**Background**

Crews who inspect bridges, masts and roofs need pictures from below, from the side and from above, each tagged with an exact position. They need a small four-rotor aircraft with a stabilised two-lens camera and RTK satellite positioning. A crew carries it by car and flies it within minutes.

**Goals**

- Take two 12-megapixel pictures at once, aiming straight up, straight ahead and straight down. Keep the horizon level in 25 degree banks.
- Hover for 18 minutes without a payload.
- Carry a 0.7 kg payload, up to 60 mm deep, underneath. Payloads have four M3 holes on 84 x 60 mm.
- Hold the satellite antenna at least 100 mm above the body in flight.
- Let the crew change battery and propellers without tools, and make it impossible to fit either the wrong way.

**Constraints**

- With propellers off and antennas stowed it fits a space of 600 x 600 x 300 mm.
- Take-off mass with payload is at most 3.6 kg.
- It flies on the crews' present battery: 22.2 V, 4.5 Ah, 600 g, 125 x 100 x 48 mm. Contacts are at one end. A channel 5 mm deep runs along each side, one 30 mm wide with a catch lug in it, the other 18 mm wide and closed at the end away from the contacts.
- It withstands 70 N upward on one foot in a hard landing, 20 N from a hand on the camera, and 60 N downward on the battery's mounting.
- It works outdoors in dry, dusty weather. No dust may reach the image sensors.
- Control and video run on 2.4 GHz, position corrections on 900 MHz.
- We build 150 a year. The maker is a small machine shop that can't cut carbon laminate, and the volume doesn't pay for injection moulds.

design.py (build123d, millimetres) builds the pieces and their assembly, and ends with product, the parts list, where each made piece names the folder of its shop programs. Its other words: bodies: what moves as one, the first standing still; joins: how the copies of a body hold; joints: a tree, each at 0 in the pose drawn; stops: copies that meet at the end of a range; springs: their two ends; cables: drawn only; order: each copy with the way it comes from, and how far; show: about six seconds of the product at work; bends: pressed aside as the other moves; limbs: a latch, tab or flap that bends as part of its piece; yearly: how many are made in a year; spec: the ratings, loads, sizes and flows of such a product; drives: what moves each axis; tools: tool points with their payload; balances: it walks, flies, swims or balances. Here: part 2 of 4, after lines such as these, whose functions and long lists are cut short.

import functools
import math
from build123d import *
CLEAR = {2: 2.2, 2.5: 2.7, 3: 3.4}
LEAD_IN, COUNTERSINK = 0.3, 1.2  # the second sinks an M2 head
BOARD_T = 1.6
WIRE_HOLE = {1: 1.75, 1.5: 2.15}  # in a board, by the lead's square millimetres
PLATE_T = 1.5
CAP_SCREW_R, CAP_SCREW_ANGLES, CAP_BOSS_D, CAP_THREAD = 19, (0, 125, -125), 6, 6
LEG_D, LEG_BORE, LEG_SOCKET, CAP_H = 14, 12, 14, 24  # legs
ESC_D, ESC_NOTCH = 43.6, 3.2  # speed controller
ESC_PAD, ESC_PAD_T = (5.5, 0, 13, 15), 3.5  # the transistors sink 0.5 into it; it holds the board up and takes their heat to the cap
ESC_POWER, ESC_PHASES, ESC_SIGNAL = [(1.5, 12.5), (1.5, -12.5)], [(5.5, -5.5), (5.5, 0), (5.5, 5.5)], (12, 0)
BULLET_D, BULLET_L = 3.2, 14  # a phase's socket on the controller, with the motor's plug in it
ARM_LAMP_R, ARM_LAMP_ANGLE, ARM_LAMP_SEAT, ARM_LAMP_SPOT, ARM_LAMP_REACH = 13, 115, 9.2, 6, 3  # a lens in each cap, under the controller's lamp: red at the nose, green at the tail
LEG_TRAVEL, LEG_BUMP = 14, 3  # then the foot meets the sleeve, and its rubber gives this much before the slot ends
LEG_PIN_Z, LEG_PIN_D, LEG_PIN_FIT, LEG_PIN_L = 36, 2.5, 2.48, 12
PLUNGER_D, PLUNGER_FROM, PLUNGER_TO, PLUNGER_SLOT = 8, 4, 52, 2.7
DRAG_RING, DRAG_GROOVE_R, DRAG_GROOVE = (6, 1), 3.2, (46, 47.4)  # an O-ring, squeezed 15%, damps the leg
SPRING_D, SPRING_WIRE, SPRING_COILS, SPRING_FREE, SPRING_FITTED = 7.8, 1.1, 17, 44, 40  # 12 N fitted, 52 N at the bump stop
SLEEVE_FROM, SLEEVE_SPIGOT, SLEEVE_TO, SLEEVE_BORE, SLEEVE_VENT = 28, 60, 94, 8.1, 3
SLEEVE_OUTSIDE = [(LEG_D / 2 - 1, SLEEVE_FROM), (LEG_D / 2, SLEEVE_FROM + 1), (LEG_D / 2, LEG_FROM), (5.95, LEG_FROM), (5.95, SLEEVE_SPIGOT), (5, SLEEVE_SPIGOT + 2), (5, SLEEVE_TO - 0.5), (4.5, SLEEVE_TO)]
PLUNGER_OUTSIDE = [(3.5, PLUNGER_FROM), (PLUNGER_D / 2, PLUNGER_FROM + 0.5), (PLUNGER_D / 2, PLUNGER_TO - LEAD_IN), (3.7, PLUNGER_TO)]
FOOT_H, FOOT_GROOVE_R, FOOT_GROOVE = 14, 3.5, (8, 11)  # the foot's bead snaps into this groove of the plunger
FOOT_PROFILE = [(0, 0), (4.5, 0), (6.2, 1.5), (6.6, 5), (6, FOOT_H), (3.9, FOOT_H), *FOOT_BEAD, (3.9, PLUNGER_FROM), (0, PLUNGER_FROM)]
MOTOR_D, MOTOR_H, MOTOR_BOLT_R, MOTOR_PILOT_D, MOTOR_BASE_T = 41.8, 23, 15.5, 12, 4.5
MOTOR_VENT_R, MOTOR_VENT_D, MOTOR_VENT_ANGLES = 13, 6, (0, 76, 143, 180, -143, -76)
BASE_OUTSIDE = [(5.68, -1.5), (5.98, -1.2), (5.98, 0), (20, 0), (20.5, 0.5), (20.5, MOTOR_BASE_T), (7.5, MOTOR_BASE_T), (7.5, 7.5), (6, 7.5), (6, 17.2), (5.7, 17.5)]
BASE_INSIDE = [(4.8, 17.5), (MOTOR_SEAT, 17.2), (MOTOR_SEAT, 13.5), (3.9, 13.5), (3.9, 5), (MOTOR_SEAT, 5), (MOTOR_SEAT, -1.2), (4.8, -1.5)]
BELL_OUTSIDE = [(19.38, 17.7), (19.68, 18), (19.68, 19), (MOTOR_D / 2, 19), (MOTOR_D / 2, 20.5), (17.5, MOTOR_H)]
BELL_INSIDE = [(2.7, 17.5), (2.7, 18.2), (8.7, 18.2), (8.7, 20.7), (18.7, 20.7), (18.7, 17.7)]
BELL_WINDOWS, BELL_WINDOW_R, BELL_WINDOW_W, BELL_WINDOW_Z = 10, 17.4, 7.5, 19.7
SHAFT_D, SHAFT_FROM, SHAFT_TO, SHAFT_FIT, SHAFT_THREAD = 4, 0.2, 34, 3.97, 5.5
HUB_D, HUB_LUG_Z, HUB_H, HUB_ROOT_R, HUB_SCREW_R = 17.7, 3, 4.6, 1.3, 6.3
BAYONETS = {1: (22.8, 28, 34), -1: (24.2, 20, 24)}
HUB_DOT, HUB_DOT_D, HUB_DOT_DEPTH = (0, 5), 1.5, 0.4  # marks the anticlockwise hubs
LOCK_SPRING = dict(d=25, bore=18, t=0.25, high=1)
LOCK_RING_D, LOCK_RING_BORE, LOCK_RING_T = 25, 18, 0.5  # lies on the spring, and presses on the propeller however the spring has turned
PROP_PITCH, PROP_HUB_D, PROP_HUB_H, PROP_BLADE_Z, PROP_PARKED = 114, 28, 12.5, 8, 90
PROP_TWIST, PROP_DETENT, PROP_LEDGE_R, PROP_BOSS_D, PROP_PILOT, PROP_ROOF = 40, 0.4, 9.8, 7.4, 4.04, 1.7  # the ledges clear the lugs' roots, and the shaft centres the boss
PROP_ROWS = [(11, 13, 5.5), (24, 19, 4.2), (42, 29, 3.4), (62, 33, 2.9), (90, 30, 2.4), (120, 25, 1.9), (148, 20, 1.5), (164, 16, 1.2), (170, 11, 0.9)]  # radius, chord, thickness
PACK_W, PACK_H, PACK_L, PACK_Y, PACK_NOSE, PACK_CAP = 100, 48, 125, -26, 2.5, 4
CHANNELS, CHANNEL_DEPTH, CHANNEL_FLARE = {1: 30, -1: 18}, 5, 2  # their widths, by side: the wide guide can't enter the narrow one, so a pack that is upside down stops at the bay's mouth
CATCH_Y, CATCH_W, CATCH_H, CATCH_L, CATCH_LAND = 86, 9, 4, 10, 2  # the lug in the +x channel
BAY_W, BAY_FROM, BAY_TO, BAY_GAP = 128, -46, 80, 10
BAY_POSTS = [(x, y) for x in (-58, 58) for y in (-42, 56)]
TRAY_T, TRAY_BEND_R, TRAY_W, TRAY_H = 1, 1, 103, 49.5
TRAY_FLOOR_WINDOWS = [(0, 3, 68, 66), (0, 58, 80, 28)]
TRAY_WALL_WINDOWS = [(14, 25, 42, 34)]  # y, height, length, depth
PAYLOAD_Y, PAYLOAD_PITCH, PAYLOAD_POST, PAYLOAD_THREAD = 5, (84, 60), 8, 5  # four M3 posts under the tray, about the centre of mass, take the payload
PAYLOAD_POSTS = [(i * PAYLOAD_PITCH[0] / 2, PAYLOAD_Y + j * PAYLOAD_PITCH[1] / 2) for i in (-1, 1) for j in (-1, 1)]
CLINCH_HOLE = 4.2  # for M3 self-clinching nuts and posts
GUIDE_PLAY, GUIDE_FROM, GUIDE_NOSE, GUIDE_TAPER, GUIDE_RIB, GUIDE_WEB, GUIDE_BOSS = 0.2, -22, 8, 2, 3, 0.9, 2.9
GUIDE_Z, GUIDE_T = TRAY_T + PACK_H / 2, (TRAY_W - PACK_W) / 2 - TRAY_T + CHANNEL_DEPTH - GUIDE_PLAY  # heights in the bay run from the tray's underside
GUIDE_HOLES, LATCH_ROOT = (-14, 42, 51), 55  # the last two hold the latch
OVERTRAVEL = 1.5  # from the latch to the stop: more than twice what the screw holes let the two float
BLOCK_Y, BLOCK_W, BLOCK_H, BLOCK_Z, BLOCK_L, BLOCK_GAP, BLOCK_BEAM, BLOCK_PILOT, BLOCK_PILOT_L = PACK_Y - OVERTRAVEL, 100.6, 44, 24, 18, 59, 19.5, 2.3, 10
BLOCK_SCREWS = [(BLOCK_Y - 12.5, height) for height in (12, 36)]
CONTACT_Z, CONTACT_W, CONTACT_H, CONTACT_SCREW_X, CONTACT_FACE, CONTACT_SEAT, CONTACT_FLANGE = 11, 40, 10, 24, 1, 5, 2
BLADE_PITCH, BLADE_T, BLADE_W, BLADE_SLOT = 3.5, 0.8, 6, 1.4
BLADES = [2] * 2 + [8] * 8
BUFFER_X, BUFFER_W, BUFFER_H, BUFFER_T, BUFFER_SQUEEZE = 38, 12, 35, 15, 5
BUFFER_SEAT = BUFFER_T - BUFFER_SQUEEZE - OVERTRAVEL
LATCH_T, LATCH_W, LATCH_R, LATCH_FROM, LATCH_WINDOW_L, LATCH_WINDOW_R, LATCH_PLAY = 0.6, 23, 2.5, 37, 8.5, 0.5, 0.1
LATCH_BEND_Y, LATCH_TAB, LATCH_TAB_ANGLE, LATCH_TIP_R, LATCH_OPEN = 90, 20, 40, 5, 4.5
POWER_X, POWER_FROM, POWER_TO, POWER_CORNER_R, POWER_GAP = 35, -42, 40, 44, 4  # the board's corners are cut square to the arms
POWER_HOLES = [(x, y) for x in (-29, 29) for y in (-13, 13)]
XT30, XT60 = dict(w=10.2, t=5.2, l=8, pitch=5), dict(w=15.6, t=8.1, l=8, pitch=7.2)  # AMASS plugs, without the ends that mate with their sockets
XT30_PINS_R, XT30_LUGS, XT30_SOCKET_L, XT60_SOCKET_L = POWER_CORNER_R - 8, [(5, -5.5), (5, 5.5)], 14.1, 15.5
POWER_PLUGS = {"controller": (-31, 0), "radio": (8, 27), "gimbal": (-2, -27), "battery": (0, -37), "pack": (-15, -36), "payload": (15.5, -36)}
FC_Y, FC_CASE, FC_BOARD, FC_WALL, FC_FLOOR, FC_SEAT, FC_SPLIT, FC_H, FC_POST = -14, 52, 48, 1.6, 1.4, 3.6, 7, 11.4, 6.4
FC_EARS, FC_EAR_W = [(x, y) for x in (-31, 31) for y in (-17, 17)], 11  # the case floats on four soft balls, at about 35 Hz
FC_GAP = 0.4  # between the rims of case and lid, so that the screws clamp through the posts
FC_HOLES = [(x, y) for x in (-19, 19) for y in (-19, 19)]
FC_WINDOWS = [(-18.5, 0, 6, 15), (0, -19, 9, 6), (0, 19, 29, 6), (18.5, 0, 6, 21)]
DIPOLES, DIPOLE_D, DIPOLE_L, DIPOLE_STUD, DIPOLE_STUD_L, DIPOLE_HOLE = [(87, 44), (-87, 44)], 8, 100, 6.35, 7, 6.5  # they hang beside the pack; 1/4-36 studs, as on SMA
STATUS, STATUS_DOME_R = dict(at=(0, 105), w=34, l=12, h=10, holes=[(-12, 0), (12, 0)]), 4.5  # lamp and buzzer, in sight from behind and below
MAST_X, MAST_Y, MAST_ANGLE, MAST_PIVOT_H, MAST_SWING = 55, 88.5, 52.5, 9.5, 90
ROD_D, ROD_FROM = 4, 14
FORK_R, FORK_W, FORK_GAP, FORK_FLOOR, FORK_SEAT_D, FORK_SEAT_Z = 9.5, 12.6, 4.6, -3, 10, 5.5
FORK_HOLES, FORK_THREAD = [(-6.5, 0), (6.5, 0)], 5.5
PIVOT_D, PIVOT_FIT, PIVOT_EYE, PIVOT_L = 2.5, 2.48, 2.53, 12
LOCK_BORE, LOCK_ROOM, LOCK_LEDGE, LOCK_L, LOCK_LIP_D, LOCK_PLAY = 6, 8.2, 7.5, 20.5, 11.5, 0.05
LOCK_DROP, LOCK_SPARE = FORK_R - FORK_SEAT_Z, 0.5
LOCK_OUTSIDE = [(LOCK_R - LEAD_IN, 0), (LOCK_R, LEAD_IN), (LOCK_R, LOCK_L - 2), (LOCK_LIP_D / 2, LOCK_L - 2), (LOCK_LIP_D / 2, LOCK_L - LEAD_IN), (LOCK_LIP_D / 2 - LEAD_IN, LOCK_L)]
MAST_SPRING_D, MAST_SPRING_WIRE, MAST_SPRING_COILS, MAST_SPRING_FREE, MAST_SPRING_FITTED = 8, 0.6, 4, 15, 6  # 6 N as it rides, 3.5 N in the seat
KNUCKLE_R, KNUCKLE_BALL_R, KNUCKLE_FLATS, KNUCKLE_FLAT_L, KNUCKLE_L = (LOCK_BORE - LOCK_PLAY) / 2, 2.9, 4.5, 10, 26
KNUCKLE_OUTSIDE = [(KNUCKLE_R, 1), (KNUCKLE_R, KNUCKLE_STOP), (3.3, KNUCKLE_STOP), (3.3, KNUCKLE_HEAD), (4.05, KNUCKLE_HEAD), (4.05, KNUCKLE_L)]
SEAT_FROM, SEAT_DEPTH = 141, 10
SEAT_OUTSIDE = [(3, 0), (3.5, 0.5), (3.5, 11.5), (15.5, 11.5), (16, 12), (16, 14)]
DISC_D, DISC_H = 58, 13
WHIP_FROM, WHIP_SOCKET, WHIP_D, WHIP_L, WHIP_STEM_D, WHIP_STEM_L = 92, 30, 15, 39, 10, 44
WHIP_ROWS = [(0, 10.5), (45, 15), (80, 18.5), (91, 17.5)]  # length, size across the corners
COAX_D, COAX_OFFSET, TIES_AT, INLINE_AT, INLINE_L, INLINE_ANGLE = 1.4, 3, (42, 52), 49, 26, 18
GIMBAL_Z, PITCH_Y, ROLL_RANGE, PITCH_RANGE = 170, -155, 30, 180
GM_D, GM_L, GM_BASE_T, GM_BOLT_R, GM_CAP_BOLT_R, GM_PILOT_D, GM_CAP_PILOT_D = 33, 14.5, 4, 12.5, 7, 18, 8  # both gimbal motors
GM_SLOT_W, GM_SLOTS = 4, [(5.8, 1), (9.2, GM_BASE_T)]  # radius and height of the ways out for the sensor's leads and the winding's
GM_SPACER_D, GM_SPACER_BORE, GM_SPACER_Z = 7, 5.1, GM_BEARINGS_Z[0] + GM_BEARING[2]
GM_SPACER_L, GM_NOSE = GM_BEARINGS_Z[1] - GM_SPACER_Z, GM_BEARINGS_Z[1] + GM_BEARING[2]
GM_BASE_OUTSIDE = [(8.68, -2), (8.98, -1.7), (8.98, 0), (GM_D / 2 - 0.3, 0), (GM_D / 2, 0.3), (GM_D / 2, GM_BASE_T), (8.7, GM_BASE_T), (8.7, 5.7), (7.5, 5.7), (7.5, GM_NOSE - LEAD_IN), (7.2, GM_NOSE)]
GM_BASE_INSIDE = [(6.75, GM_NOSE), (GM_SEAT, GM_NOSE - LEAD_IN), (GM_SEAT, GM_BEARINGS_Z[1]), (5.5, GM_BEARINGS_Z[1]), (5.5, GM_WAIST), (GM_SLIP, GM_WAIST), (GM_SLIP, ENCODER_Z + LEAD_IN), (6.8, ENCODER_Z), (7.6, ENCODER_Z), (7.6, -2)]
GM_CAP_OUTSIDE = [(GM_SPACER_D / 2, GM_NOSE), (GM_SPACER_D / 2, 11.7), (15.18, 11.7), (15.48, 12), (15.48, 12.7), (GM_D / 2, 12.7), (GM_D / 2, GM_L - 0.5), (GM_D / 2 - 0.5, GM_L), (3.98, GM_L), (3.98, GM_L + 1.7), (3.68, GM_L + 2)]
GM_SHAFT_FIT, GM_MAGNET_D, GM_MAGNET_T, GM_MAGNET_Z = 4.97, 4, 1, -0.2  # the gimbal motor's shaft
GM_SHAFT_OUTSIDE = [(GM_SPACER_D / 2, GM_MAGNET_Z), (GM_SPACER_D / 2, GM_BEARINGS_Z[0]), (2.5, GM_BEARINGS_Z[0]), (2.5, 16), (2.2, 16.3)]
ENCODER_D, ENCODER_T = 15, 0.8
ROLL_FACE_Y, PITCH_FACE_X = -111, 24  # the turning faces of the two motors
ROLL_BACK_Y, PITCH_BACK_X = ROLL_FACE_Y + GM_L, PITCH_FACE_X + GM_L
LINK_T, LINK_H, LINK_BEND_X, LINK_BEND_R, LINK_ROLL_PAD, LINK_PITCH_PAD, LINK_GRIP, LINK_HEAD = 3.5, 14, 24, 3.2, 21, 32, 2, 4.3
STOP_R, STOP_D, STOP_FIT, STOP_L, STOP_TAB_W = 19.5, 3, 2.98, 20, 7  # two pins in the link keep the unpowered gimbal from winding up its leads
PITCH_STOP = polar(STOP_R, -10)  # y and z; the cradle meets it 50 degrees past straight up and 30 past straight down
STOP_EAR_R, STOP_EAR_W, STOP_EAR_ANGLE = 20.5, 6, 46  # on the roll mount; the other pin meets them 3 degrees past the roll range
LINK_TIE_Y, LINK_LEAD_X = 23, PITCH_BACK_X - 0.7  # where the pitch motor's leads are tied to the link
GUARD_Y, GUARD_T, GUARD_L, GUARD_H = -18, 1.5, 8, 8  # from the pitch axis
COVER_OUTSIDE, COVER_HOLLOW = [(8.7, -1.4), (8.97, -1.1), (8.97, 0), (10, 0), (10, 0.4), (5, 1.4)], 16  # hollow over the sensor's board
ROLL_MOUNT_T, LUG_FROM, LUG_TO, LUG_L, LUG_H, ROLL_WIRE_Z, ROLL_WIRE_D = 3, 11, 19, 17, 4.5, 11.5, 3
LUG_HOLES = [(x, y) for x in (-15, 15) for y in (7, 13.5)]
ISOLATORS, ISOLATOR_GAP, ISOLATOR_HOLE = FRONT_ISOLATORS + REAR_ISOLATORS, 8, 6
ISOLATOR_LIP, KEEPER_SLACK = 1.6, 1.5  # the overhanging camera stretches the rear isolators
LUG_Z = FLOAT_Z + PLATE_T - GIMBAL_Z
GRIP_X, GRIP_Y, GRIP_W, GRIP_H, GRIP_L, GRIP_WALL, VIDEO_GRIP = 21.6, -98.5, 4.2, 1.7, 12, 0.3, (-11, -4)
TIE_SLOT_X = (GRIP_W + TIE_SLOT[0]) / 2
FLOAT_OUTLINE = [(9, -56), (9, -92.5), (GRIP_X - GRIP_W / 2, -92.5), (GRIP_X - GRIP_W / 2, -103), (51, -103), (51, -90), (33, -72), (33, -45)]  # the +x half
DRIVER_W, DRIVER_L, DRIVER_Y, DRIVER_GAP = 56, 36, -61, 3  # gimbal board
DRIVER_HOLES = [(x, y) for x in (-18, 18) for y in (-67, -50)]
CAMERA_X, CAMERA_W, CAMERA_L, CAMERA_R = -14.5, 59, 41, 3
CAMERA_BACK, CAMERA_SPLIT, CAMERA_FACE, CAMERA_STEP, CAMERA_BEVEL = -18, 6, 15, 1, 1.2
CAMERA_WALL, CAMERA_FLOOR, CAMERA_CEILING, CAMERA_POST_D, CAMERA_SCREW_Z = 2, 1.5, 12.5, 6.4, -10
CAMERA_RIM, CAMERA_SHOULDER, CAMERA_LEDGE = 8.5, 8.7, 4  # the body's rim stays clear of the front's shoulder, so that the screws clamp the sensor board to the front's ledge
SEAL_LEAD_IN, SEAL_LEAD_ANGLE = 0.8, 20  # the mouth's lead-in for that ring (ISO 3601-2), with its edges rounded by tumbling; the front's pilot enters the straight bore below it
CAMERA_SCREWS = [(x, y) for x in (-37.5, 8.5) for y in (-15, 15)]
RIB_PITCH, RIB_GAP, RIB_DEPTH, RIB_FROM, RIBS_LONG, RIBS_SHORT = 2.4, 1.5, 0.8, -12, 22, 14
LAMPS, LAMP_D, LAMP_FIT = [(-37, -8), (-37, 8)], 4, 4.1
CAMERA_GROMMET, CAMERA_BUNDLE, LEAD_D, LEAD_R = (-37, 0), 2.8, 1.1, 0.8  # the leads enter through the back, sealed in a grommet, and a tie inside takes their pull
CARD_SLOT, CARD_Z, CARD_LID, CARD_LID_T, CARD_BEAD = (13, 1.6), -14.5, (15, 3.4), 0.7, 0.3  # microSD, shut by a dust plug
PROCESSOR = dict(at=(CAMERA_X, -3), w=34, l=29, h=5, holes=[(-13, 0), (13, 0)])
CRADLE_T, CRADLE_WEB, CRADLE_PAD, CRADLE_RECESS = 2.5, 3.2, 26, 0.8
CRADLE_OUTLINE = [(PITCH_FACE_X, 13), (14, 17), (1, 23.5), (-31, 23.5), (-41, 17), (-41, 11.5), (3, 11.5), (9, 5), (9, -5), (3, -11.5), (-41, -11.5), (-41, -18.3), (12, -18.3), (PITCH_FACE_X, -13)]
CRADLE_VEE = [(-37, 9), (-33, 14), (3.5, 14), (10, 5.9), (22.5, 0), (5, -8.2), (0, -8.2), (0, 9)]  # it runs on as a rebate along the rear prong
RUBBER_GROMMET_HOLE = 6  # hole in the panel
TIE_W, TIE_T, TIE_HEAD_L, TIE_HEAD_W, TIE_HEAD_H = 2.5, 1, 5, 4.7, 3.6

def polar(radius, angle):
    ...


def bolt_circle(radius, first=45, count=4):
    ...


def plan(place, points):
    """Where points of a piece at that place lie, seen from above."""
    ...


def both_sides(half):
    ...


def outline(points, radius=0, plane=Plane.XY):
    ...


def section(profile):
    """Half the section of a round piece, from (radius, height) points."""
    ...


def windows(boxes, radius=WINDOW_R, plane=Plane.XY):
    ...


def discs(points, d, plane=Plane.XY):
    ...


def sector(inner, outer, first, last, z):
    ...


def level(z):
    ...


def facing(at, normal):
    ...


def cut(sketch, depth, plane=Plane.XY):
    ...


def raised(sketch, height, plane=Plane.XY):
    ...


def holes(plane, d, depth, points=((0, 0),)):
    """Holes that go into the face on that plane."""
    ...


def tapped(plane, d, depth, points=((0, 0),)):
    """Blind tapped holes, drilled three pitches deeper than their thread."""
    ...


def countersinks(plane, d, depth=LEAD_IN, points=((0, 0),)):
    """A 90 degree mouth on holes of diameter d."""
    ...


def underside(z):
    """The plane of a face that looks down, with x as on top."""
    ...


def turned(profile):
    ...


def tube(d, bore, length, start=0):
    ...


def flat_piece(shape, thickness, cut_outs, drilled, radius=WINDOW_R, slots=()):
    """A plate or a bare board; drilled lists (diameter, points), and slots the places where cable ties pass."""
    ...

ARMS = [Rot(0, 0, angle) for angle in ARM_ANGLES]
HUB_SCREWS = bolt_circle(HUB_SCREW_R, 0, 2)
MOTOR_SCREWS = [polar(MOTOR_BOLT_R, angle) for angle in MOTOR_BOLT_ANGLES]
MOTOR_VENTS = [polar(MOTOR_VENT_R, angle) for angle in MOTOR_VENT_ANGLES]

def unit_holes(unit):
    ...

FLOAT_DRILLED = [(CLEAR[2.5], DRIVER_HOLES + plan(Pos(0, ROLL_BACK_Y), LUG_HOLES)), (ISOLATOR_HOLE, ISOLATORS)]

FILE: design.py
def make_lamp_lens():
    """A light pipe, with a domed head under z = 0."""
    r = ARM_LAMP_SPOT / 2 - 0.3
    with BuildPart() as lens:
        with BuildSketch(Plane.XZ):
            with BuildLine():
                CenterArc((0, -1), r, -90, 90)
                Polyline((r, -1), (r, 0), (LAMP_D / 2, 0), (LAMP_D / 2, ARM_LAMP_REACH), (0, ARM_LAMP_REACH), (0, -1 - r))
            make_face()
        revolve(axis=Axis.Z)
    return lens.part


def esc_outline():
    with BuildSketch() as sketch:
        Circle(ESC_D / 2)
        for angle in CAP_SCREW_ANGLES:
            with Locations(Rot(0, 0, angle) * Pos(CAP_SCREW_R + 3, 0)):
                SlotCenterToCenter(6, ESC_NOTCH, mode=Mode.SUBTRACT)
    return sketch.sketch


def make_speed_controller():
    return flat_piece(esc_outline(), BOARD_T, [], [(WIRE_HOLE[1.5], ESC_POWER), (WIRE_HOLE[1], ESC_PHASES)])


def make_phase_plug():
    """Its tail stands in the controller's board."""
    tail, r = WIRE_HOLE[1] / 2 - 0.025, BULLET_D / 2
    return turned([(0, -BOARD_T), (tail, -BOARD_T), (tail, 0), (r - 0.2, 0), (r - 0.2, BULLET_L / 2), (r, BULLET_L / 2), (r, BULLET_L), (0, BULLET_L)])


def make_thermal_pad():
    return flat_piece(windows([ESC_PAD], 0.5), ESC_PAD_T, [], [])


# ======== Legs


def make_damper_sleeve():
    with BuildPart() as sleeve:
        revolve(section([(0, SLEEVE_FROM), *SLEEVE_OUTSIDE, (0, SLEEVE_TO)]), Axis.Z)
        holes(underside(SLEEVE_FROM), SLEEVE_BORE, PLUNGER_TO + SPRING_FITTED - SLEEVE_FROM)
        countersinks(underside(SLEEVE_FROM), SLEEVE_BORE)
        holes(level(SLEEVE_TO), SLEEVE_VENT, 10)
        holes(facing((0, LEG_D / 2, LEG_PIN_Z), (0, 1, 0)), LEG_PIN_FIT, LEG_D)
    return sleeve.part


def make_plunger():
    with BuildPart() as plunger:
        revolve(section([(0, PLUNGER_FROM), *PLUNGER_OUTSIDE, (0, PLUNGER_TO)]), Axis.Z)
        add(tube(LEG_D, 2 * FOOT_GROOVE_R, FOOT_GROOVE[1] - FOOT_GROOVE[0], FOOT_GROOVE[0]), mode=Mode.SUBTRACT)
        add(tube(LEG_D, 2 * DRAG_GROOVE_R, DRAG_GROOVE[1] - DRAG_GROOVE[0], DRAG_GROOVE[0]), mode=Mode.SUBTRACT)
        with BuildSketch(Plane.XZ):
            with Locations((0, LEG_PIN_Z - (LEG_TRAVEL + LEG_BUMP) / 2)):
                SlotOverall(LEG_TRAVEL + LEG_BUMP + LEG_PIN_D, PLUNGER_SLOT, rotation=90)
        extrude(amount=PLUNGER_D, both=True, mode=Mode.SUBTRACT)
    return plunger.part


def make_leg_spring():
    return tube(SPRING_D, SPRING_D - 2 * SPRING_WIRE, SPRING_FITTED)


def make_foot():
    return turned(FOOT_PROFILE)


# ======== Motors


def make_stator(d, bore, z, stack, yoke, coil_to, tooth, end):
    """Twelve teeth with their shoes."""
    with BuildPart() as stator:
        with BuildSketch(level(z)):
            Circle(d / 2)
            Circle(coil_to + 0.2, mode=Mode.SUBTRACT)
            with PolarLocations(d / 2, 12, 15):
                Rectangle(4, 1.6, mode=Mode.SUBTRACT)
            with PolarLocations((yoke / 2 + coil_to) / 2, 12):
                Rectangle(coil_to - yoke / 2 + 1, tooth)
            Circle(yoke / 2)
            Circle(bore / 2, mode=Mode.SUBTRACT)
        extrude(amount=stack)
    return stator.part


def make_winding(d, bore, z, stack, yoke, coil_to, tooth, end):
    """A coil round each tooth, joined by the ring of their crossovers."""
    start, width = yoke / 2 + 0.3, yoke * math.tan(math.pi / 12) - 0.1
    with BuildPart() as winding:
        for k in range(12):
            with BuildSketch(Plane((*polar(start, 30 * k), z + stack / 2), x_dir=(*polar(1, 30 * k + 90), 0), z_dir=(*polar(1, 30 * k), 0))):
                RectangleRounded(width, stack + 2 * end, 1)
                Rectangle(tooth, stack, mode=Mode.SUBTRACT)
            extrude(amount=coil_to - start - 0.1)
        add(tube(2 * start + 3, 2 * start + 1, end / 2, z - 0.8 * end))
    return winding.part


def make_magnet_ring(d, bore, z0, z1, gap_d, z, stack):
    """A steel ring with fourteen magnets."""
    with BuildPart() as ring:
        add(tube(d, bore, z1 - z0, z0))
        for k in range(14):
            raised(sector(gap_d / 2, bore / 2 + 0.2, k * 360 / 14 - 10, k * 360 / 14 + 10, z), stack)
    return ring.part


def make_motor_base():
    with BuildPart() as base:
        revolve(section(BASE_OUTSIDE + BASE_INSIDE), Axis.Z)
        holes(level(MOTOR_BASE_T), 3, MOTOR_BASE_T, MOTOR_SCREWS)
        holes(level(MOTOR_BASE_T), MOTOR_VENT_D, MOTOR_BASE_T, MOTOR_VENTS)
    return base.part


def make_motor_bell():
    with BuildPart() as bell:
        revolve(section([*BELL_OUTSIDE, (0, MOTOR_H), (0, BELL_INSIDE[0][1]), *BELL_INSIDE]), Axis.Z)
        holes(level(MOTOR_H), SHAFT_FIT, MOTOR_H)
        holes(level(MOTOR_H), 2.5, MOTOR_H, HUB_SCREWS)
        with BuildSketch(level(BELL_WINDOW_Z)):
            with PolarLocations(BELL_WINDOW_R + 4, BELL_WINDOWS):
                RectangleRounded(8, BELL_WINDOW_W, 1.6)
        extrude(amount=MOTOR_H, mode=Mode.SUBTRACT)
    return bell.part


def make_motor_shaft():
    r = SHAFT_D / 2
    with BuildPart() as shaft:
        revolve(section([(0, SHAFT_FROM), (r - 0.2, SHAFT_FROM), (r, SHAFT_FROM + 0.2), (r, SHAFT_TO - 0.5), (r - 0.5, SHAFT_TO), (0, SHAFT_TO)]), Axis.Z)
        tapped(underside(SHAFT_FROM), 2.5, SHAFT_THREAD)
    return shaft.part


def make_propeller_hub(hand):
    """Three bayonet lugs on a core that the shaft centres."""
    lug_d, lug, _ = BAYONETS[hand]
    with BuildPart() as hub:
        Cylinder(HUB_D / 2, HUB_H, align=(Align.CENTER, Align.CENTER, Align.MIN))
        with BuildSketch(level(HUB_LUG_Z)) as star:
            Circle(HUB_D / 2)
            for a in (0, 120, 240):
                add(sector(HUB_D / 2 - 1, lug_d / 2, a - lug / 2, a + lug / 2, 0))
            fillet(star.vertices().filter_by(lambda v: math.hypot(v.X, v.Y) < HUB_D / 2 + 0.01), HUB_ROOT_R)
        extrude(amount=HUB_H - HUB_LUG_Z)
        holes(level(HUB_H), SHAFT_D + 0.1, HUB_H)
        holes(level(HUB_H), CLEAR[2.5], HUB_H, HUB_SCREWS)
        if hand > 0:
            holes(level(HUB_H), HUB_DOT_D, HUB_DOT_DEPTH, [HUB_DOT])
    return hub.part


def make_propeller_hub_ccw():
    return make_propeller_hub(1)


def make_propeller_hub_cw():
    return make_propeller_hub(-1)


def wave_washer(d, bore, t, high):
    """Three waves, as fitted."""
    rise = (high - t) / 2
    wave = lambda r: Edge.make_spline([(*polar(r, a), rise * (1 + math.cos(math.radians(3 * a)))) for a in range(0, 360, 10)], periodic=True)
    with BuildPart() as spring:
        extrude(Face.make_surface_from_curves(wave(bore / 2), wave(d / 2)), amount=t, dir=(0, 0, 1))
    return spring.part


def aerofoil(radius, chord, thickness):
    pitch = min(math.degrees(math.atan(PROP_PITCH / (2 * math.pi * radius))), 26)
    back = [(0.42, 0), (0.36, 0.45), (0.12, 0.75), (-0.25, 0.5), (-0.58, 0.06)]
    face = [(-0.58, -0.06), (-0.25, -0.1), (0.12, -0.22), (0.36, -0.25), (0.42, 0)]
    with BuildSketch(Plane.YZ.offset(radius)) as sketch:
        with BuildLine():
            place = lambda row: [(Pos(0, PROP_BLADE_Z) * Rot(0, 0, pitch) * Pos(u * chord, v * thickness)).position for u, v in row]
            Spline(*place(face[:-1] + back))
            Line(*place([back[-1], face[0]]))
        make_face()
    return sketch.sketch


def make_propeller(hand):
    """Turns anticlockwise for hand = 1. Three ledges go under the hub's lugs, past a detent, up to a driving wall.
    The roof is open over each ledge and the ribs stand over the walls, so that it leaves a two-part mould."""
    lug_d, lug, gap = BAYONETS[hand]
    outer, first, foot, roof = lug_d / 2 + 0.25, gap / 2 - PROP_TWIST, LOCK_SPRING["high"] + LOCK_RING_T, HUB_H + 2.2
    wall, last, boss = lug / 2 + 0.5, first + 120 - gap, HUB_H + PROP_DETENT + 0.2
    rib = (wall + last) / 2
    with BuildPart() as propeller:
        loft([aerofoil(*row) for row in PROP_ROWS])
        add(propeller.part.rotate(Axis.Z, 180))
        r = PROP_HUB_D / 2
        revolve(section([(0, foot), (r, foot), (r, PROP_HUB_H - 1), (r - 1, PROP_HUB_H), (0, PROP_HUB_H)]), Axis.Z)
        holes(underside(foot), 2 * outer, roof - foot)
        raised(discs([(0, 0)], PROP_BOSS_D, level(boss)), roof - boss)
        holes(underside(boss), PROP_PILOT, SHAFT_TO - MOTOR_H - HUB_H)
        for a in (0, 120, 240):
            raised(sector(PROP_LEDGE_R, outer + 0.5, a + first, a + last, foot), HUB_LUG_Z - foot)
            raised(sector(PROP_LEDGE_R, outer + 0.5, a + wall, a + last, foot), roof + 0.3 - foot)
            raised(sector(PROP_LEDGE_R, outer + 0.5, a + first, a - lug / 2 - 1.5, foot), HUB_LUG_Z + PROP_DETENT - foot)
            cut(sector(4.5, outer, a + rib + 8, a + rib + 112, roof + PROP_ROOF), PROP_HUB_H)
            cut(sector(PROP_LEDGE_R - 0.3, outer, a + first - 1, a + wall, roof - 1), PROP_HUB_H)
    return propeller.part if hand > 0 else mirror(propeller.part, Plane.XZ)


# ======== Battery bay


def strip(path, thickness, radius, plane):
    """The section of bent sheet, from the corners of its middle line."""
    with BuildSketch(plane) as sketch:
        with BuildLine():
            FilletPolyline(*path, radius=radius + thickness / 2)
        trace(line_width=thickness)
    return sketch.sketch


def make_battery_tray():
    wall, t = TRAY_W / 2 - TRAY_T / 2, TRAY_T
    path = both_sides([(BAY_W / 2, TRAY_H - t / 2), (wall, TRAY_H - t / 2), (wall, t / 2)])
    with BuildPart() as tray:
        extrude(strip(path, t, TRAY_BEND_R, Plane.XZ.offset(-BAY_FROM)), amount=BAY_TO - BAY_FROM, dir=(0, 1, 0))
        cut(windows(TRAY_FLOOR_WINDOWS), t)
        extrude(windows(TRAY_WALL_WINDOWS, plane=Plane.YZ), amount=TRAY_W / 2 + 1, both=True, mode=Mode.SUBTRACT)
        extrude(discs(BLOCK_SCREWS + [(y, GUIDE_Z) for y in GUIDE_HOLES], CLEAR[3], Plane.YZ), amount=TRAY_W / 2 + 1, both=True, mode=Mode.SUBTRACT)
        holes(level(TRAY_H), CLEAR[3], t, BAY_POSTS)
        holes(level(t), CLINCH_HOLE, t, PAYLOAD_POSTS)
    return tray.part


def make_payload_post():
    """Blind, so that no payload's screw can reach the pack."""
    with BuildPart() as post:
        raised(discs([(0, 0)], CLINCH_HOLE), PAYLOAD_POST)
        tapped(level(PAYLOAD_POST), 3, PAYLOAD_THREAD)
    return post.part


def make_guide(channel):
    """Lies on the tray's wall, y along the bay. Two ribs run in the pack's channel, and their tapered noses stand out of the bay's mouth; the web is the latch's stop."""
    half, tip = channel / 2 - GUIDE_PLAY, BAY_TO + GUIDE_NOSE
    with BuildPart() as guide:
        raised(outline(both_sides([(half, GUIDE_FROM), (half, BAY_TO), (half - GUIDE_TAPER, tip)])), GUIDE_T)
        extrude(outline([(BAY_TO, GUIDE_T), (tip, GUIDE_T - GUIDE_TAPER), (tip, GUIDE_T)], plane=Plane.YZ), amount=half, both=True, mode=Mode.SUBTRACT)
        steps = [(GUIDE_FROM, GUIDE_BOSS), (GUIDE_HOLES[0] + 6, GUIDE_BOSS), (GUIDE_HOLES[0] + 6, GUIDE_WEB), (LATCH_FROM, GUIDE_WEB), (LATCH_FROM, GUIDE_BOSS), (LATCH_ROOT, GUIDE_BOSS), (LATCH_ROOT, GUIDE_WEB), (BAY_TO, GUIDE_WEB)]
        extrude(outline([*steps, (BAY_TO, 0), (tip, 0), (tip, GUIDE_T), (GUIDE_FROM, GUIDE_T)], plane=Plane.YZ), amount=half - GUIDE_RIB, both=True, mode=Mode.SUBTRACT)
        holes(level(GUIDE_BOSS), CLEAR[3], GUIDE_BOSS, [(0, y) for y in GUIDE_HOLES])
    return guide.part


def make_pack_guide():
    return make_guide(CHANNELS[1])


def make_key_guide():
    return make_guide(CHANNELS[-1])


def latch_window():
    return 0, CATCH_Y + LATCH_PLAY - LATCH_WINDOW_L / 2, CATCH_W + 1, LATCH_WINDOW_L

def make_battery_latch():
    """A flat leaf whose window drops over the pack's lug, so that the pack pulls only along it; about 12 N on the tab frees it."""
    run, fall = polar(LATCH_TAB, -LATCH_TAB_ANGLE)
    path = [(LATCH_FROM, LATCH_T / 2), (LATCH_BEND_Y, LATCH_T / 2), (LATCH_BEND_Y + run, LATCH_T / 2 + fall)]
    with BuildPart() as latch:
        extrude(strip(path, LATCH_T, LATCH_R, Plane.YZ), amount=LATCH_W / 2, both=True)
        fillet(latch.edges().filter_by(lambda e: abs(e.length - LATCH_T) < 0.01).group_by(Axis.Y)[-1], LATCH_TIP_R)  # the tip that a finger presses
        cut(windows([latch_window()], LATCH_WINDOW_R), LATCH_T)
        holes(level(LATCH_T), CLEAR[3], LATCH_T, [(0, y) for y in GUIDE_HOLES[1:]])
    return latch.part


def make_contact_block():
    """x across, y up the bay's height, z from the face that stops the pack toward the nose. A tower beside each of the tray's walls takes the stop's load and holds a foam pad;
    the beam between them carries only the connector, and leaves room for fingers at the battery's plug."""
    with BuildPart() as block:
        raised(windows([(0, BLOCK_Z, BLOCK_W, BLOCK_H)], 2), BLOCK_L)
        cut(windows([(0, BLOCK_BEAM + BLOCK_H / 2, BLOCK_GAP, BLOCK_H)]), BLOCK_L)
        cut(windows([(0, BLOCK_Z, BLOCK_GAP, 2 * BLOCK_H)]), CONTACT_SEAT)
        cut(windows([(side * BUFFER_X, GUIDE_Z, BUFFER_W + 1, BUFFER_H + 1) for side in (1, -1)], 1), BUFFER_SEAT)
        cut(windows([(0, CONTACT_Z, CONTACT_W + 0.6, CONTACT_H + 0.6)], 1), BLOCK_L)
        holes(level(BLOCK_L), CLEAR[3], BLOCK_L, both_sides([(CONTACT_SCREW_X, CONTACT_Z)]))
        for side in (1, -1):
            for y, height in BLOCK_SCREWS:
                holes(facing((side * BLOCK_W / 2, height, BLOCK_Y - y), (side, 0, 0)), BLOCK_PILOT, BLOCK_PILOT_L)
    return block.part


def make_pack_buffer():
    return flat_piece(windows([(0, 0, BUFFER_W, BUFFER_H)], 1), BUFFER_T, [], [])


def blade_xs():
    return [(k - (len(BLADES) - 1) / 2) * BLADE_PITCH for k in range(len(BLADES))]


def make_blade_connector():
    """Its flange lies on the pack's side of the block, so that the pack pushes it onto its seat; its face stands behind the stop."""
    half = BLADE_T / 2
    with BuildPart() as connector:
        raised(windows([(0, 0, CONTACT_W, CONTACT_H)], 1, level(CONTACT_FACE)), BLOCK_L)
        raised(windows([(0, 0, 2 * CONTACT_SCREW_X + 8, CONTACT_H)], 2, level(CONTACT_SEAT)), -CONTACT_FLANGE)
        holes(level(CONTACT_SEAT), 3.2, CONTACT_FLANGE, both_sides([(CONTACT_SCREW_X, 0)]))
        for x, depth in zip(blade_xs(), BLADES):
            tip = -OVERTRAVEL - depth
            extrude(outline([(x + u, z) for u, z in both_sides([(half, CONTACT_FACE), (half, tip + 1), (0.1, tip)])], plane=Plane.XZ), amount=BLADE_W / 2, both=True)
    return connector.part


def make_battery():
    """Along z from its contact end, y downward; the far end has the power button, four charge lamps and the notch of the latch's channel."""
    end, floor, catch = level(PACK_L), PACK_W / 2 - CHANNEL_DEPTH, CATCH_Y - PACK_Y
    slot = both_sides([(BLADE_SLOT / 2 + 0.6, 0), (BLADE_SLOT / 2, 1.2), (BLADE_SLOT / 2, max(BLADES) + OVERTRAVEL + 1)])
    with BuildPart() as pack:
        raised(windows([(0, 0, PACK_W, PACK_H)], 5), PACK_L)
        chamfer(pack.edges().group_by(Axis.Z)[-1], 0.6)
        chamfer(pack.edges().group_by(Axis.Z)[0], PACK_NOSE)
        for (side, width), length in zip(CHANNELS.items(), (PACK_L, PACK_L - PACK_CAP)):
            channel = both_sides([(width / 2 + CHANNEL_FLARE, 0), (width / 2, 4 * CHANNEL_FLARE), (width / 2, length)])
            cut(outline(channel, plane=Plane.YZ.offset(side * floor)), side * CHANNEL_DEPTH, Plane.YZ)
        extrude(outline([(floor, catch - CATCH_L), (floor + CATCH_H, catch - CATCH_LAND), (floor + CATCH_H, catch), (floor, catch)], plane=Plane.XZ), amount=CATCH_W / 2, both=True)
        for x in blade_xs():
            extrude(outline([(x + u, z) for u, z in slot], plane=Plane.XZ.offset(CONTACT_Z - GUIDE_Z)), amount=BLADE_W / 2 + 0.6, both=True, mode=Mode.SUBTRACT)
        holes(end, 15, 1.2, [(20, 0)])
        countersinks(end, 15, 1.2, [(20, 0)])
        raised(discs([(20, 0)], 14, level(PACK_L - 1.2)), 1)
        holes(end.offset(-0.2), 3.5, 0.3, [(20, 0)])
        cut(windows([(-36 + 12 * k, 0, 1.6, 10) for k in range(4)], 0.7, end), -0.8)
    return pack.part


# ======== Avionics


def power_outline():
    reach = POWER_CORNER_R * math.sqrt(2)
    return outline(both_sides([(reach + POWER_FROM, POWER_FROM), (POWER_X, POWER_X - reach), (POWER_X, reach - POWER_X), (reach - POWER_TO, POWER_TO)]), 2)


def pole_places(plug, at):
    """The two pins of an upright socket."""
    return plan(Pos(*POWER_PLUGS[at]), [(side * plug["pitch"] / 2, 0) for side in (1, -1)])


def make_power_board():
    pins = [p for arm in ARMS for p in plan(arm, [(XT30_PINS_R, side * XT30["pitch"] / 2) for side in (1, -1)])]
    lugs = [p for arm in ARMS for p in plan(arm * Pos(XT30_PINS_R, 0), XT30_LUGS)]
    return flat_piece(power_outline(), BOARD_T, [], [(3.2, POWER_HOLES), (4.5, pole_places(XT60, "battery")), (1.8, pole_places(XT30, "payload")), (1.9, pins), (1, lugs)])


def make_plug(w, t, l, pitch):
    """Two corners are cut off at its minus pole, toward +x, so that it fits one way round."""
    key = t / 3
    with BuildPart() as plug:
        raised(outline([(-w / 2, -t / 2), (w / 2 - key, -t / 2), (w / 2, key - t / 2), (w / 2, t / 2 - key), (w / 2 - key, t / 2), (-w / 2, t / 2)], 0.4), l)
        with Locations(*[(0, side * t / 2, l - 3) for side in (1, -1)]), Locations((0, 0, -1), (0, 0, 1)):  # finger grips
            Box(pitch, 0.8, 1, mode=Mode.SUBTRACT)
    return plug.part


def controller_outline():
    return windows([(0, 0, FC_BOARD, FC_BOARD)], 2)


def make_flight_controller():
    return flat_piece(controller_outline(), BOARD_T, [], [(3.2, FC_HOLES)])


def make_controller_case():
    with BuildPart() as case:
        with BuildSketch(), Locations(*[(0, y) for _, y in FC_EARS[:2]]):
            SlotCenterToCenter(2 * FC_EARS[-1][0], FC_EAR_W)
        extrude(amount=PLATE_T)
        raised(windows([(0, 0, FC_CASE, FC_CASE)], 3.6), FC_SPLIT - FC_GAP)
        cut(windows([(0, 0, FC_CASE - 2 * FC_WALL, FC_CASE - 2 * FC_WALL)], 2, level(FC_FLOOR)), FC_SPLIT)
        raised(discs(FC_HOLES, FC_POST), FC_SEAT)
        holes(level(FC_SEAT), 3.3, FC_SEAT, FC_HOLES)
        holes(level(PLATE_T), ISOLATOR_HOLE, PLATE_T, FC_EARS)
    return case.part


def make_controller_lid():
    seat = FC_SEAT + BOARD_T
    with BuildPart() as lid:
        raised(windows([(0, 0, FC_CASE, FC_CASE)], 3.6, level(FC_SPLIT)), FC_H - FC_SPLIT)
        chamfer(lid.edges().group_by(Axis.Z)[-1], 0.5)
        cut(windows([(0, 0, FC_CASE - 2 * FC_WALL, FC_CASE - 2 * FC_WALL)], 2, level(FC_SPLIT)), FC_H - FC_SPLIT - FC_FLOOR)
        raised(discs(FC_HOLES, FC_POST, level(seat)), FC_H - seat)
        holes(underside(seat), 3.3, FC_H - seat, FC_HOLES)
        cut(windows(FC_WINDOWS, 1, level(FC_SPLIT)), FC_H)
    return lid.part


def make_unit(at, w, l, h, holes, thread=2.5):
    """A cased electronic unit with a finned lid, tapped from below; without a thread, M3 screws pass through it."""
    with BuildPart() as unit:
        raised(windows([(0, 0, w, l)], 2), h)
        with Locations((0, 0, h)), GridLocations(4, 1, int(w / 4) - 1, 1):
            Box(2, l - (8 if thread else 20), 1.2, mode=Mode.SUBTRACT)
        cut(discs(holes, thread or 3.2), min(h - 1, 5.5) if thread else h)
    return unit.part


def make_status_lamp():
    """Tapped from its base; it has a dome on its rear face and the buzzer's sound hole on top."""
    w, l, h = (STATUS[size] for size in "wlh")
    with BuildPart() as lamp:
        raised(windows([(0, 0, w, l)], 2), h)
        fillet(lamp.edges().group_by(Axis.Z)[-1], 1)
        with Locations((0, l / 2 - 1, h / 2)):
            Sphere(STATUS_DOME_R)
        holes(level(h), 2.5, 1.5, [(w / 5, 0)])
        cut(discs(STATUS["holes"], 2.5), 5.5)
    return lamp.part


def make_dipole():
    r, stud = DIPOLE_D / 2, DIPOLE_STUD / 2
    return turned([(0, -DIPOLE_L), (r - 1.5, -DIPOLE_L), (r - 0.5, 1 - DIPOLE_L), (r, -14), (r + 1, -12), (r + 1, 0), (stud, 0), (stud, DIPOLE_STUD_L), (0, DIPOLE_STUD_L)])


# ======== Masts


def make_mast_fork():
    """About the pivot, x along the folded mast; the floor and the back of its gap end the swing."""
    with BuildPart() as fork:
        with BuildSketch(Plane.XZ):
            Circle(FORK_R)
            Rectangle(2 * FORK_R, MAST_PIVOT_H, align=(Align.CENTER, Align.MAX))
        extrude(amount=FORK_W / 2, both=True)
        cut(windows([(FORK_FLOOR + FORK_R, 0, 2 * FORK_R, FORK_GAP)], 1.3, level(FORK_FLOOR)), 2 * FORK_R)
        holes(level(FORK_R), FORK_SEAT_D, LOCK_DROP)
        holes(facing((0, FORK_W / 2, 0), (0, 1, 0)), PIVOT_FIT, FORK_W)
        tapped(underside(-MAST_PIVOT_H), 2.5, FORK_THREAD, FORK_HOLES[:1])
        holes(underside(-MAST_PIVOT_H), 2.5, MAST_PIVOT_H + FORK_FLOOR, FORK_HOLES[1:])
    return fork.part


def make_mast_knuckle():
    """The lock slides on its shank, up to a shoulder, and the spring bears on its head."""
    with BuildPart() as knuckle:
        with BuildSketch(Plane.XZ):
            with BuildLine():
                CenterArc((0, 0), KNUCKLE_BALL_R, -90, 90)
                Polyline((KNUCKLE_BALL_R, 0), *KNUCKLE_OUTSIDE, (0, KNUCKLE_L), (0, -KNUCKLE_BALL_R))
            make_face()
        revolve(axis=Axis.Z)
        with Locations(*[(0, side * (KNUCKLE_FLATS / 2 + 1), KNUCKLE_FLAT_L) for side in (1, -1)]):
            Box(LOCK_BORE, 2, KNUCKLE_L, align=(Align.CENTER, Align.CENTER, Align.MAX), mode=Mode.SUBTRACT)
        holes(facing((0, KNUCKLE_R, 0), (0, 1, 0)), PIVOT_EYE, LOCK_BORE)
        holes(level(KNUCKLE_L), ROD_D + 0.1, KNUCKLE_L - ROD_FROM)
    return knuckle.part


def make_mast_lock():
    return turned([*LOCK_OUTSIDE, (LOCK_ROOM / 2, LOCK_L), (LOCK_ROOM / 2, LOCK_LEDGE), (LOCK_BORE / 2, LOCK_LEDGE), (LOCK_BORE / 2, 0)])


def make_mast_spring():
    return tube(MAST_SPRING_D, MAST_SPRING_D - 2 * MAST_SPRING_WIRE, MAST_SPRING_FITTED)


def make_antenna_seat():
    with BuildPart() as seat:
        revolve(section([(0, 0), *SEAT_OUTSIDE, (0, SEAT_OUTSIDE[-1][1])]), Axis.Z)
        holes(underside(0), ROD_D + 0.1, SEAT_DEPTH)
    return seat.part


def make_disc_antenna():
    r = DISC_D / 2
    with BuildPart() as antenna:
        with BuildSketch(Plane.XZ):
            with BuildLine():
                Polyline((0, DISC_H), (0, 0), (r - 4, 0), (r - 2.5, 2), (r - 2.5, 3), (r, 3.5), (r, 7), (r - 1.5, 7.5))
                ThreePointArc((r - 1.5, 7.5), (r / 2, DISC_H - 1.7), (0, DISC_H))
            make_face()
        revolve(axis=Axis.Z)
        raised(discs([(0, 0)], 5, facing((0, 2 - r, 5), (0, -1, 0))), 8, facing((0, 0, 0), (0, -1, 0)))  # elbow plug
        raised(discs([(0, -r - 3.5)], 4, level(5)), -7)
    return antenna.part


def make_whip_holder():
    length = WHIP_ROWS[-1][0]
    with BuildPart() as holder:
        for z, size in WHIP_ROWS:
            with BuildSketch(level(z)) as row:
                RegularPolygon(size / 2, 6, rotation=30)
                fillet(row.vertices(), size / 7)
        loft(ruled=True)
        holes(underside(0), ROD_D + 0.2, WHIP_SOCKET)
        holes(level(length), WHIP_STEM_D + 0.3, WHIP_STEM_L + 2)
        with BuildSketch():  # the lead's way beside the rod
            SlotCenterPoint((0, COAX_OFFSET - 1), (0, COAX_OFFSET), COAX_D + 0.6)
        extrude(amount=length, mode=Mode.SUBTRACT)
    return holder.part


def make_whip_antenna():
    r, stem = WHIP_D / 2, WHIP_STEM_D / 2
    return turned([(0, -WHIP_STEM_L), (stem, -WHIP_STEM_L), (stem, 0), (r, 0), (r, WHIP_L - 1.5), (r - 1.5, WHIP_L), (0, WHIP_L)])


def tie_head(plane, u, v):
    """A cable tie's ratchet head, hanging under the point (u, v) of its loop's plane."""
    with Locations(plane * Pos(u, v - TIE_HEAD_H / 2)):
        Box(TIE_HEAD_L, TIE_HEAD_H, TIE_HEAD_W)
        Box(2 * TIE_T, TIE_HEAD_H, TIE_W + 0.6, mode=Mode.SUBTRACT)
        Box(TIE_T, TIE_HEAD_H, TIE_W + 0.6)


def make_mast_tie():
    """Drawn tight round a mast's rod, on the z axis, and the lead beside it."""
    with BuildPart() as tie:
        with BuildSketch(), Locations((0, 1)):
            SlotCenterToCenter(2, ROD_D + 2 * TIE_T, rotation=90)
            SlotCenterToCenter(2, ROD_D, rotation=90, mode=Mode.SUBTRACT)
        extrude(amount=TIE_W / 2, both=True)
        tie_head(Plane.XY, 0, -ROD_D / 2)
    return tie.part


# ======== Gimbal


def make_gimbal_floating_plate():
    return flat_piece(outline(both_sides(FLOAT_OUTLINE), 3), PLATE_T, [], FLOAT_DRILLED, slots=both_sides([(GRIP_X + TIE_SLOT_X, GRIP_Y)]))


def make_isolator():
    """A hollow ball with a groove for a plate at each end; the lower groove starts at z = 0."""
    t, top, neck = PLATE_T, 2 * PLATE_T + ISOLATOR_GAP, ISOLATOR_HOLE / 2
    with BuildPart() as ball:
        with BuildSketch(Plane.XZ):
            with BuildLine():
                Polyline((4.5, t), (neck, t), (neck, 0), (4.5, 0), (4, -ISOLATOR_LIP), (1.6, -ISOLATOR_LIP), (1.6, t + 1))
                ThreePointArc((1.6, t + 1), (4.6, top / 2), (1.6, top - t - 1))
                Polyline((1.6, top - t - 1), (1.6, top + ISOLATOR_LIP), (4, top + ISOLATOR_LIP), (4.5, top), (neck, top), (neck, top - t), (4.5, top - t))
                ThreePointArc((4.5, top - t), (6.2, top / 2), (4.5, t))
            make_face()
        revolve(axis=Axis.Z)
    return ball.part


def make_anti_drop_pin():
    """Its head lies on the isolator, and its cap hangs clear below."""
    head, cap = 2 * PLATE_T + ISOLATOR_GAP + ISOLATOR_LIP, -ISOLATOR_LIP - KEEPER_SLACK
    return turned([(0, cap - 2.2), (0.8, cap - 2.2), (1.3, cap - 1), (1, cap - 1), (1, cap), (1.3, cap), (1.3, head), (4, head), (4, head + 0.8), (0, head + 0.8)])


def make_anti_drop_cap():
    return tube(8, 2, 1, -ISOLATOR_LIP - KEEPER_SLACK - 1)


def driver_outline():
    return windows([(0, DRIVER_Y, DRIVER_W, DRIVER_L)], 2)


def make_gimbal_board():
    return flat_piece(driver_outline(), BOARD_T, [], [(2.7, DRIVER_HOLES)])


def make_roll_mount():
    """The origin lies on the roll axis, in the face that takes the motor."""
    face = Plane.XZ
    with BuildPart() as mount:
        with BuildSketch(face) as plate:
            Circle(GM_D / 2)
            with Locations((0, LUG_Z + LUG_H / 2)):
                Rectangle(2 * LUG_TO, LUG_H)
            fillet(plate.vertices().filter_by(lambda v: abs(v.X) < LUG_TO - 1), 2.2)
            for side in (1, -1):
                SlotCenterPoint(polar(STOP_EAR_R / 2, side * STOP_EAR_ANGLE - 90), polar(STOP_EAR_R, side * STOP_EAR_ANGLE - 90), STOP_EAR_W)
            fillet(plate.vertices().filter_by(lambda v: v.Y < -GM_D / 4 and abs(math.hypot(v.X, v.Y) - GM_D / 2) < 0.01), 2.2)
        extrude(amount=-ROLL_MOUNT_T)
        with Locations(*[(side * (LUG_FROM + LUG_TO) / 2, LUG_L / 2, LUG_Z + LUG_H / 2) for side in (1, -1)]):
            Box(LUG_TO - LUG_FROM, LUG_L, LUG_H)
        holes(face, GM_PILOT_D, ROLL_MOUNT_T)
        countersinks(face, GM_PILOT_D)
        holes(face, CLEAR[2], ROLL_MOUNT_T, bolt_circle(GM_BOLT_R))
        holes(face, ROLL_WIRE_D, ROLL_MOUNT_T, [(0, ROLL_WIRE_Z)])
        holes(level(LUG_Z + LUG_H), 2.5, LUG_H, LUG_HOLES)
    return mount.part


def make_gimbal_motor_base():
    with BuildPart() as base:
        revolve(section(GM_BASE_OUTSIDE + GM_BASE_INSIDE), Axis.Z)
        holes(level(GM_BASE_T), 2, GM_BASE_T, bolt_circle(GM_BOLT_R))
        for start, height in GM_SLOTS:
            with BuildSketch(level(height)), Locations((start + 10, 0)):
                SlotOverall(20, GM_SLOT_W)
            extrude(amount=-GM_L, mode=Mode.SUBTRACT)
    return base.part


def make_gimbal_motor_cap():
    with BuildPart() as cap:
        revolve(section([(0, GM_CAP_OUTSIDE[0][1]), *GM_CAP_OUTSIDE, (0, GM_CAP_OUTSIDE[-1][1])]), Axis.Z)
        holes(underside(GM_NOSE), GM_SHAFT_FIT, GM_L)
        holes(level(GM_L), 2, GM_L, bolt_circle(GM_CAP_BOLT_R))
    return cap.part


def make_gimbal_shaft():
    with BuildPart() as shaft:
        revolve(section([(0, GM_MAGNET_Z), *GM_SHAFT_OUTSIDE, (0, GM_SHAFT_OUTSIDE[-1][1])]), Axis.Z)
        holes(underside(GM_MAGNET_Z), GM_MAGNET_D + 0.1, GM_MAGNET_T)
    return shaft.part


def make_bearing_spacer():
    return tube(GM_SPACER_D, GM_SPACER_BORE, GM_SPACER_L)


def encoder_outline():
    return discs([(0, 0)], ENCODER_D)


def make_encoder_board():
    return flat_piece(encoder_outline(), ENCODER_T, [], [])


def make_roll_link():
    """About the crossing of the gimbal's axes: from the roll motor's face, round two bends, to the back of the pitch motor."""
    back, side = ROLL_FACE_Y - PITCH_Y, PITCH_BACK_X + LINK_T
    inner, mitre = back - LINK_T, LINK_T * math.tan(math.radians(22.5))
    knee = inner - (PITCH_BACK_X - LINK_BEND_X)
    bends = [(LINK_BEND_X, inner), (PITCH_BACK_X, knee)]
    roll_face, pitch_face = Plane.XZ.offset(-inner), Plane.YZ.offset(side)
    with BuildPart() as link:
        with BuildSketch(level(-LINK_H / 2)) as bar:
            add(outline([(0, inner), *bends, (PITCH_BACK_X, 0), (side, 0), (side, knee + mitre), (LINK_BEND_X + mitre, back), (0, back)]))
            fillet([v for v in bar.vertices() if min(math.dist((v.X, v.Y), p) for p in bends) < 0.01], LINK_BEND_R)
        extrude(amount=LINK_H)
        with BuildSketch(roll_face):
            Circle(LINK_ROLL_PAD / 2)
            SlotCenterPoint((0, -STOP_R / 2), (0, -STOP_R), STOP_TAB_W)
        extrude(amount=-LINK_T)
        raised(discs([(0, 0)], LINK_PITCH_PAD, pitch_face), -LINK_T, pitch_face)
        x0, x1, y1 = PITCH_BACK_X - GUARD_L, PITCH_BACK_X + GUARD_T, GUARD_Y - GUARD_T
        raised(outline([(x0, y1), (x1, y1), (x1, 0), (PITCH_BACK_X, 0), (PITCH_BACK_X, GUARD_Y), (x0, GUARD_Y)], plane=level(-GUARD_H / 2)), GUARD_H)
        for face, pilot, radius in ((roll_face, GM_CAP_PILOT_D, GM_CAP_BOLT_R), (pitch_face, GM_PILOT_D, GM_BOLT_R)):
            holes(face, pilot, LINK_T)
            holes(face, CLEAR[2], LINK_T, bolt_circle(radius))
        holes(roll_face, STOP_FIT, LINK_T, [(0, -STOP_R)])
        holes(pitch_face, STOP_FIT, LINK_T, [PITCH_STOP])
        holes(pitch_face, LINK_HEAD, LINK_T - LINK_GRIP, bolt_circle(GM_BOLT_R))
        countersinks(roll_face, CLEAR[2], COUNTERSINK, bolt_circle(GM_CAP_BOLT_R))
        countersinks(facing((0, back, 0), (0, 1, 0)), GM_CAP_PILOT_D)
        countersinks(pitch_face, GM_PILOT_D)
    return link.part


def make_tie(loop, plane):
    """A cable tie, drawn tight round these corners; its head hangs between the first two."""
    with BuildPart() as tie:
        with BuildSketch(plane):
            add(outline(loop))
            offset(amount=TIE_T)
            add(outline(loop), mode=Mode.SUBTRACT)
        extrude(amount=TIE_W / 2, both=True)
        tie_head(plane, (loop[0][0] + loop[1][0]) / 2, loop[0][1])
    return tie.part


def make_link_tie():
    """Round the link and the two leads on its inner face."""
    inner, outer = PITCH_BACK_X, PITCH_BACK_X + LINK_T
    return make_tie([(inner, -LINK_H / 2), (outer, -LINK_H / 2), (outer, LINK_H / 2), (inner, LINK_H / 2), (inner - 1.4, 1.3), (inner - 1.4, -1.3)], Plane.XZ.offset(-LINK_TIE_Y))


def make_grip_tie():
    """Round a strip of plate, under z = 0, and the sleeve on it."""
    half = GRIP_W / 2
    return make_tie([(-half, -PLATE_T), (half, -PLATE_T), *both_sides([(half, GRIP_H - 0.5), (half - 0.5, GRIP_H)])], Plane.XZ)


def make_grip_sleeve():
    """Shrunk flat on its leads, which run along y."""
    with BuildPart() as sleeve:
        with BuildSketch(Plane.XZ), Locations((0, GRIP_H / 2)):
            SlotOverall(GRIP_W, GRIP_H)
            SlotOverall(GRIP_W - 2 * GRIP_WALL, GRIP_H - 2 * GRIP_WALL, mode=Mode.SUBTRACT)
        extrude(amount=GRIP_L / 2, both=True)
    return sleeve.part


def make_encoder_cover():
    return turned([(0, 0), (COVER_HOLLOW / 2, 0), (COVER_HOLLOW / 2, COVER_OUTSIDE[0][1]), *COVER_OUTSIDE, (0, COVER_OUTSIDE[-1][1])])


def make_cradle():
    top, face = CAMERA_FACE + CRADLE_T, Plane.YZ.offset(PITCH_FACE_X)
    with BuildPart() as cradle:
        with BuildSketch(level(CAMERA_FACE)) as fork:
            add(outline(CRADLE_OUTLINE))
            fillet(fork.vertices().filter_by(lambda v: v.X < PITCH_FACE_X - 1), 2.6)
        extrude(amount=CRADLE_T)
        with BuildSketch(face):
            Circle(CRADLE_PAD / 2)
            Rectangle(CRADLE_PAD, CAMERA_FACE, align=(Align.CENTER, Align.MIN))
        extrude(amount=-CRADLE_WEB)
        cut(outline(CRADLE_VEE, 1.3, level(top)), -CRADLE_RECESS)
        holes(face, GM_CAP_PILOT_D, CRADLE_WEB)
        countersinks(face, GM_CAP_PILOT_D)
        holes(face, CLEAR[2], CRADLE_WEB, bolt_circle(GM_CAP_BOLT_R))
        holes(level(top), CLEAR[2], CRADLE_T, CAMERA_SCREWS)
        countersinks(level(top), CLEAR[2], COUNTERSINK, CAMERA_SCREWS)
    return cradle.part


# ======== Camera


def camera_outline(z, inset):
    """The outline of what fits the body's mouth."""
    return windows([(CAMERA_X, 0, CAMERA_W - 2 * inset, CAMERA_L - 2 * inset)], 2 + CAMERA_WALL - inset, level(z))


def camera_room(z, inset):
    """The camera's inside, with a post in each corner."""
    with BuildSketch(level(z)) as room:
        add(windows([(CAMERA_X, 0, CAMERA_W - 2 * inset, CAMERA_L - 2 * inset)], 1))
        for x, y in CAMERA_SCREWS:
            with Locations((x + math.copysign(5, x - CAMERA_X), y + math.copysign(5, y))):
                RectangleRounded(10 + CAMERA_POST_D, 10 + CAMERA_POST_D, CAMERA_POST_D / 2, mode=Mode.SUBTRACT)
    return room.sketch


def groove_places(count):
    return [(k - (count - 1) / 2) * RIB_PITCH for k in range(count)]


def camera_sides():
    """Each ribbed side: its plane (x along it, y up) and its number of grooves."""
    sides = [((0, -1), CAMERA_L, RIBS_LONG), ((0, 1), CAMERA_L, RIBS_LONG), ((-1, 0), CAMERA_W, RIBS_SHORT), ((1, 0), CAMERA_W, RIBS_SHORT)]
    return [(Plane((CAMERA_X + x * size / 2, y * size / 2, 0), x_dir=(-y, x, 0), z_dir=(x, y, 0)), count) for (x, y), size, count in sides]


def make_camera_body():
    seat, floor = CAMERA_SPLIT - BOARD_T, CAMERA_BACK + CAMERA_FLOOR
    with BuildPart() as body:
        raised(windows([(CAMERA_X, 0, CAMERA_W, CAMERA_L)], CAMERA_R, level(CAMERA_BACK)), CAMERA_RIM - CAMERA_BACK)
        cut(camera_outline(seat, CAMERA_WALL), CAMERA_RIM - seat)
        rim = body.faces().sort_by(Axis.Z)[-1]
        chamfer(rim.inner_wires()[0].edges(), SEAL_LEAD_IN * math.tan(math.radians(SEAL_LEAD_ANGLE)), SEAL_LEAD_IN, reference=rim)
        cut(camera_room(floor, CAMERA_WALL), seat - floor)
        fillet(body.edges().filter_by(Axis.Z).filter_by(lambda e: abs(e.length - seat + floor) < 0.01 and at_post(e.center())), 3.1)
        for plane, count in camera_sides():
            with BuildSketch(plane):  # cooling ribs
                with Locations(*[(u, RIB_FROM + 15) for u in groove_places(count)]):
                    SlotOverall(30, RIB_GAP, rotation=90)
            extrude(amount=-RIB_DEPTH, mode=Mode.SUBTRACT)
        holes(level(seat), CLEAR[2], seat - CAMERA_BACK, CAMERA_SCREWS)
        holes(level(CAMERA_SCREW_Z), 4.2, CAMERA_SCREW_Z - CAMERA_BACK, CAMERA_SCREWS)
        holes(level(floor), CLEAR[2], CAMERA_FLOOR, unit_holes(PROCESSOR))
        holes(level(floor), RUBBER_GROMMET_HOLE, CAMERA_FLOOR, [CAMERA_GROMMET])
        with BuildSketch(camera_sides()[0][0]):
            with Locations((0, CARD_Z)):
                SlotOverall(*CARD_SLOT)
        extrude(amount=-CAMERA_WALL - 1, mode=Mode.SUBTRACT)
    return body.part


def at_post(point):
    """True where a corner post meets a wall."""
    return abs(abs(point.X - CAMERA_X) - CAMERA_W / 2 + CAMERA_WALL) < 0.01 or abs(abs(point.Y) - CAMERA_L / 2 + CAMERA_WALL) < 0.01
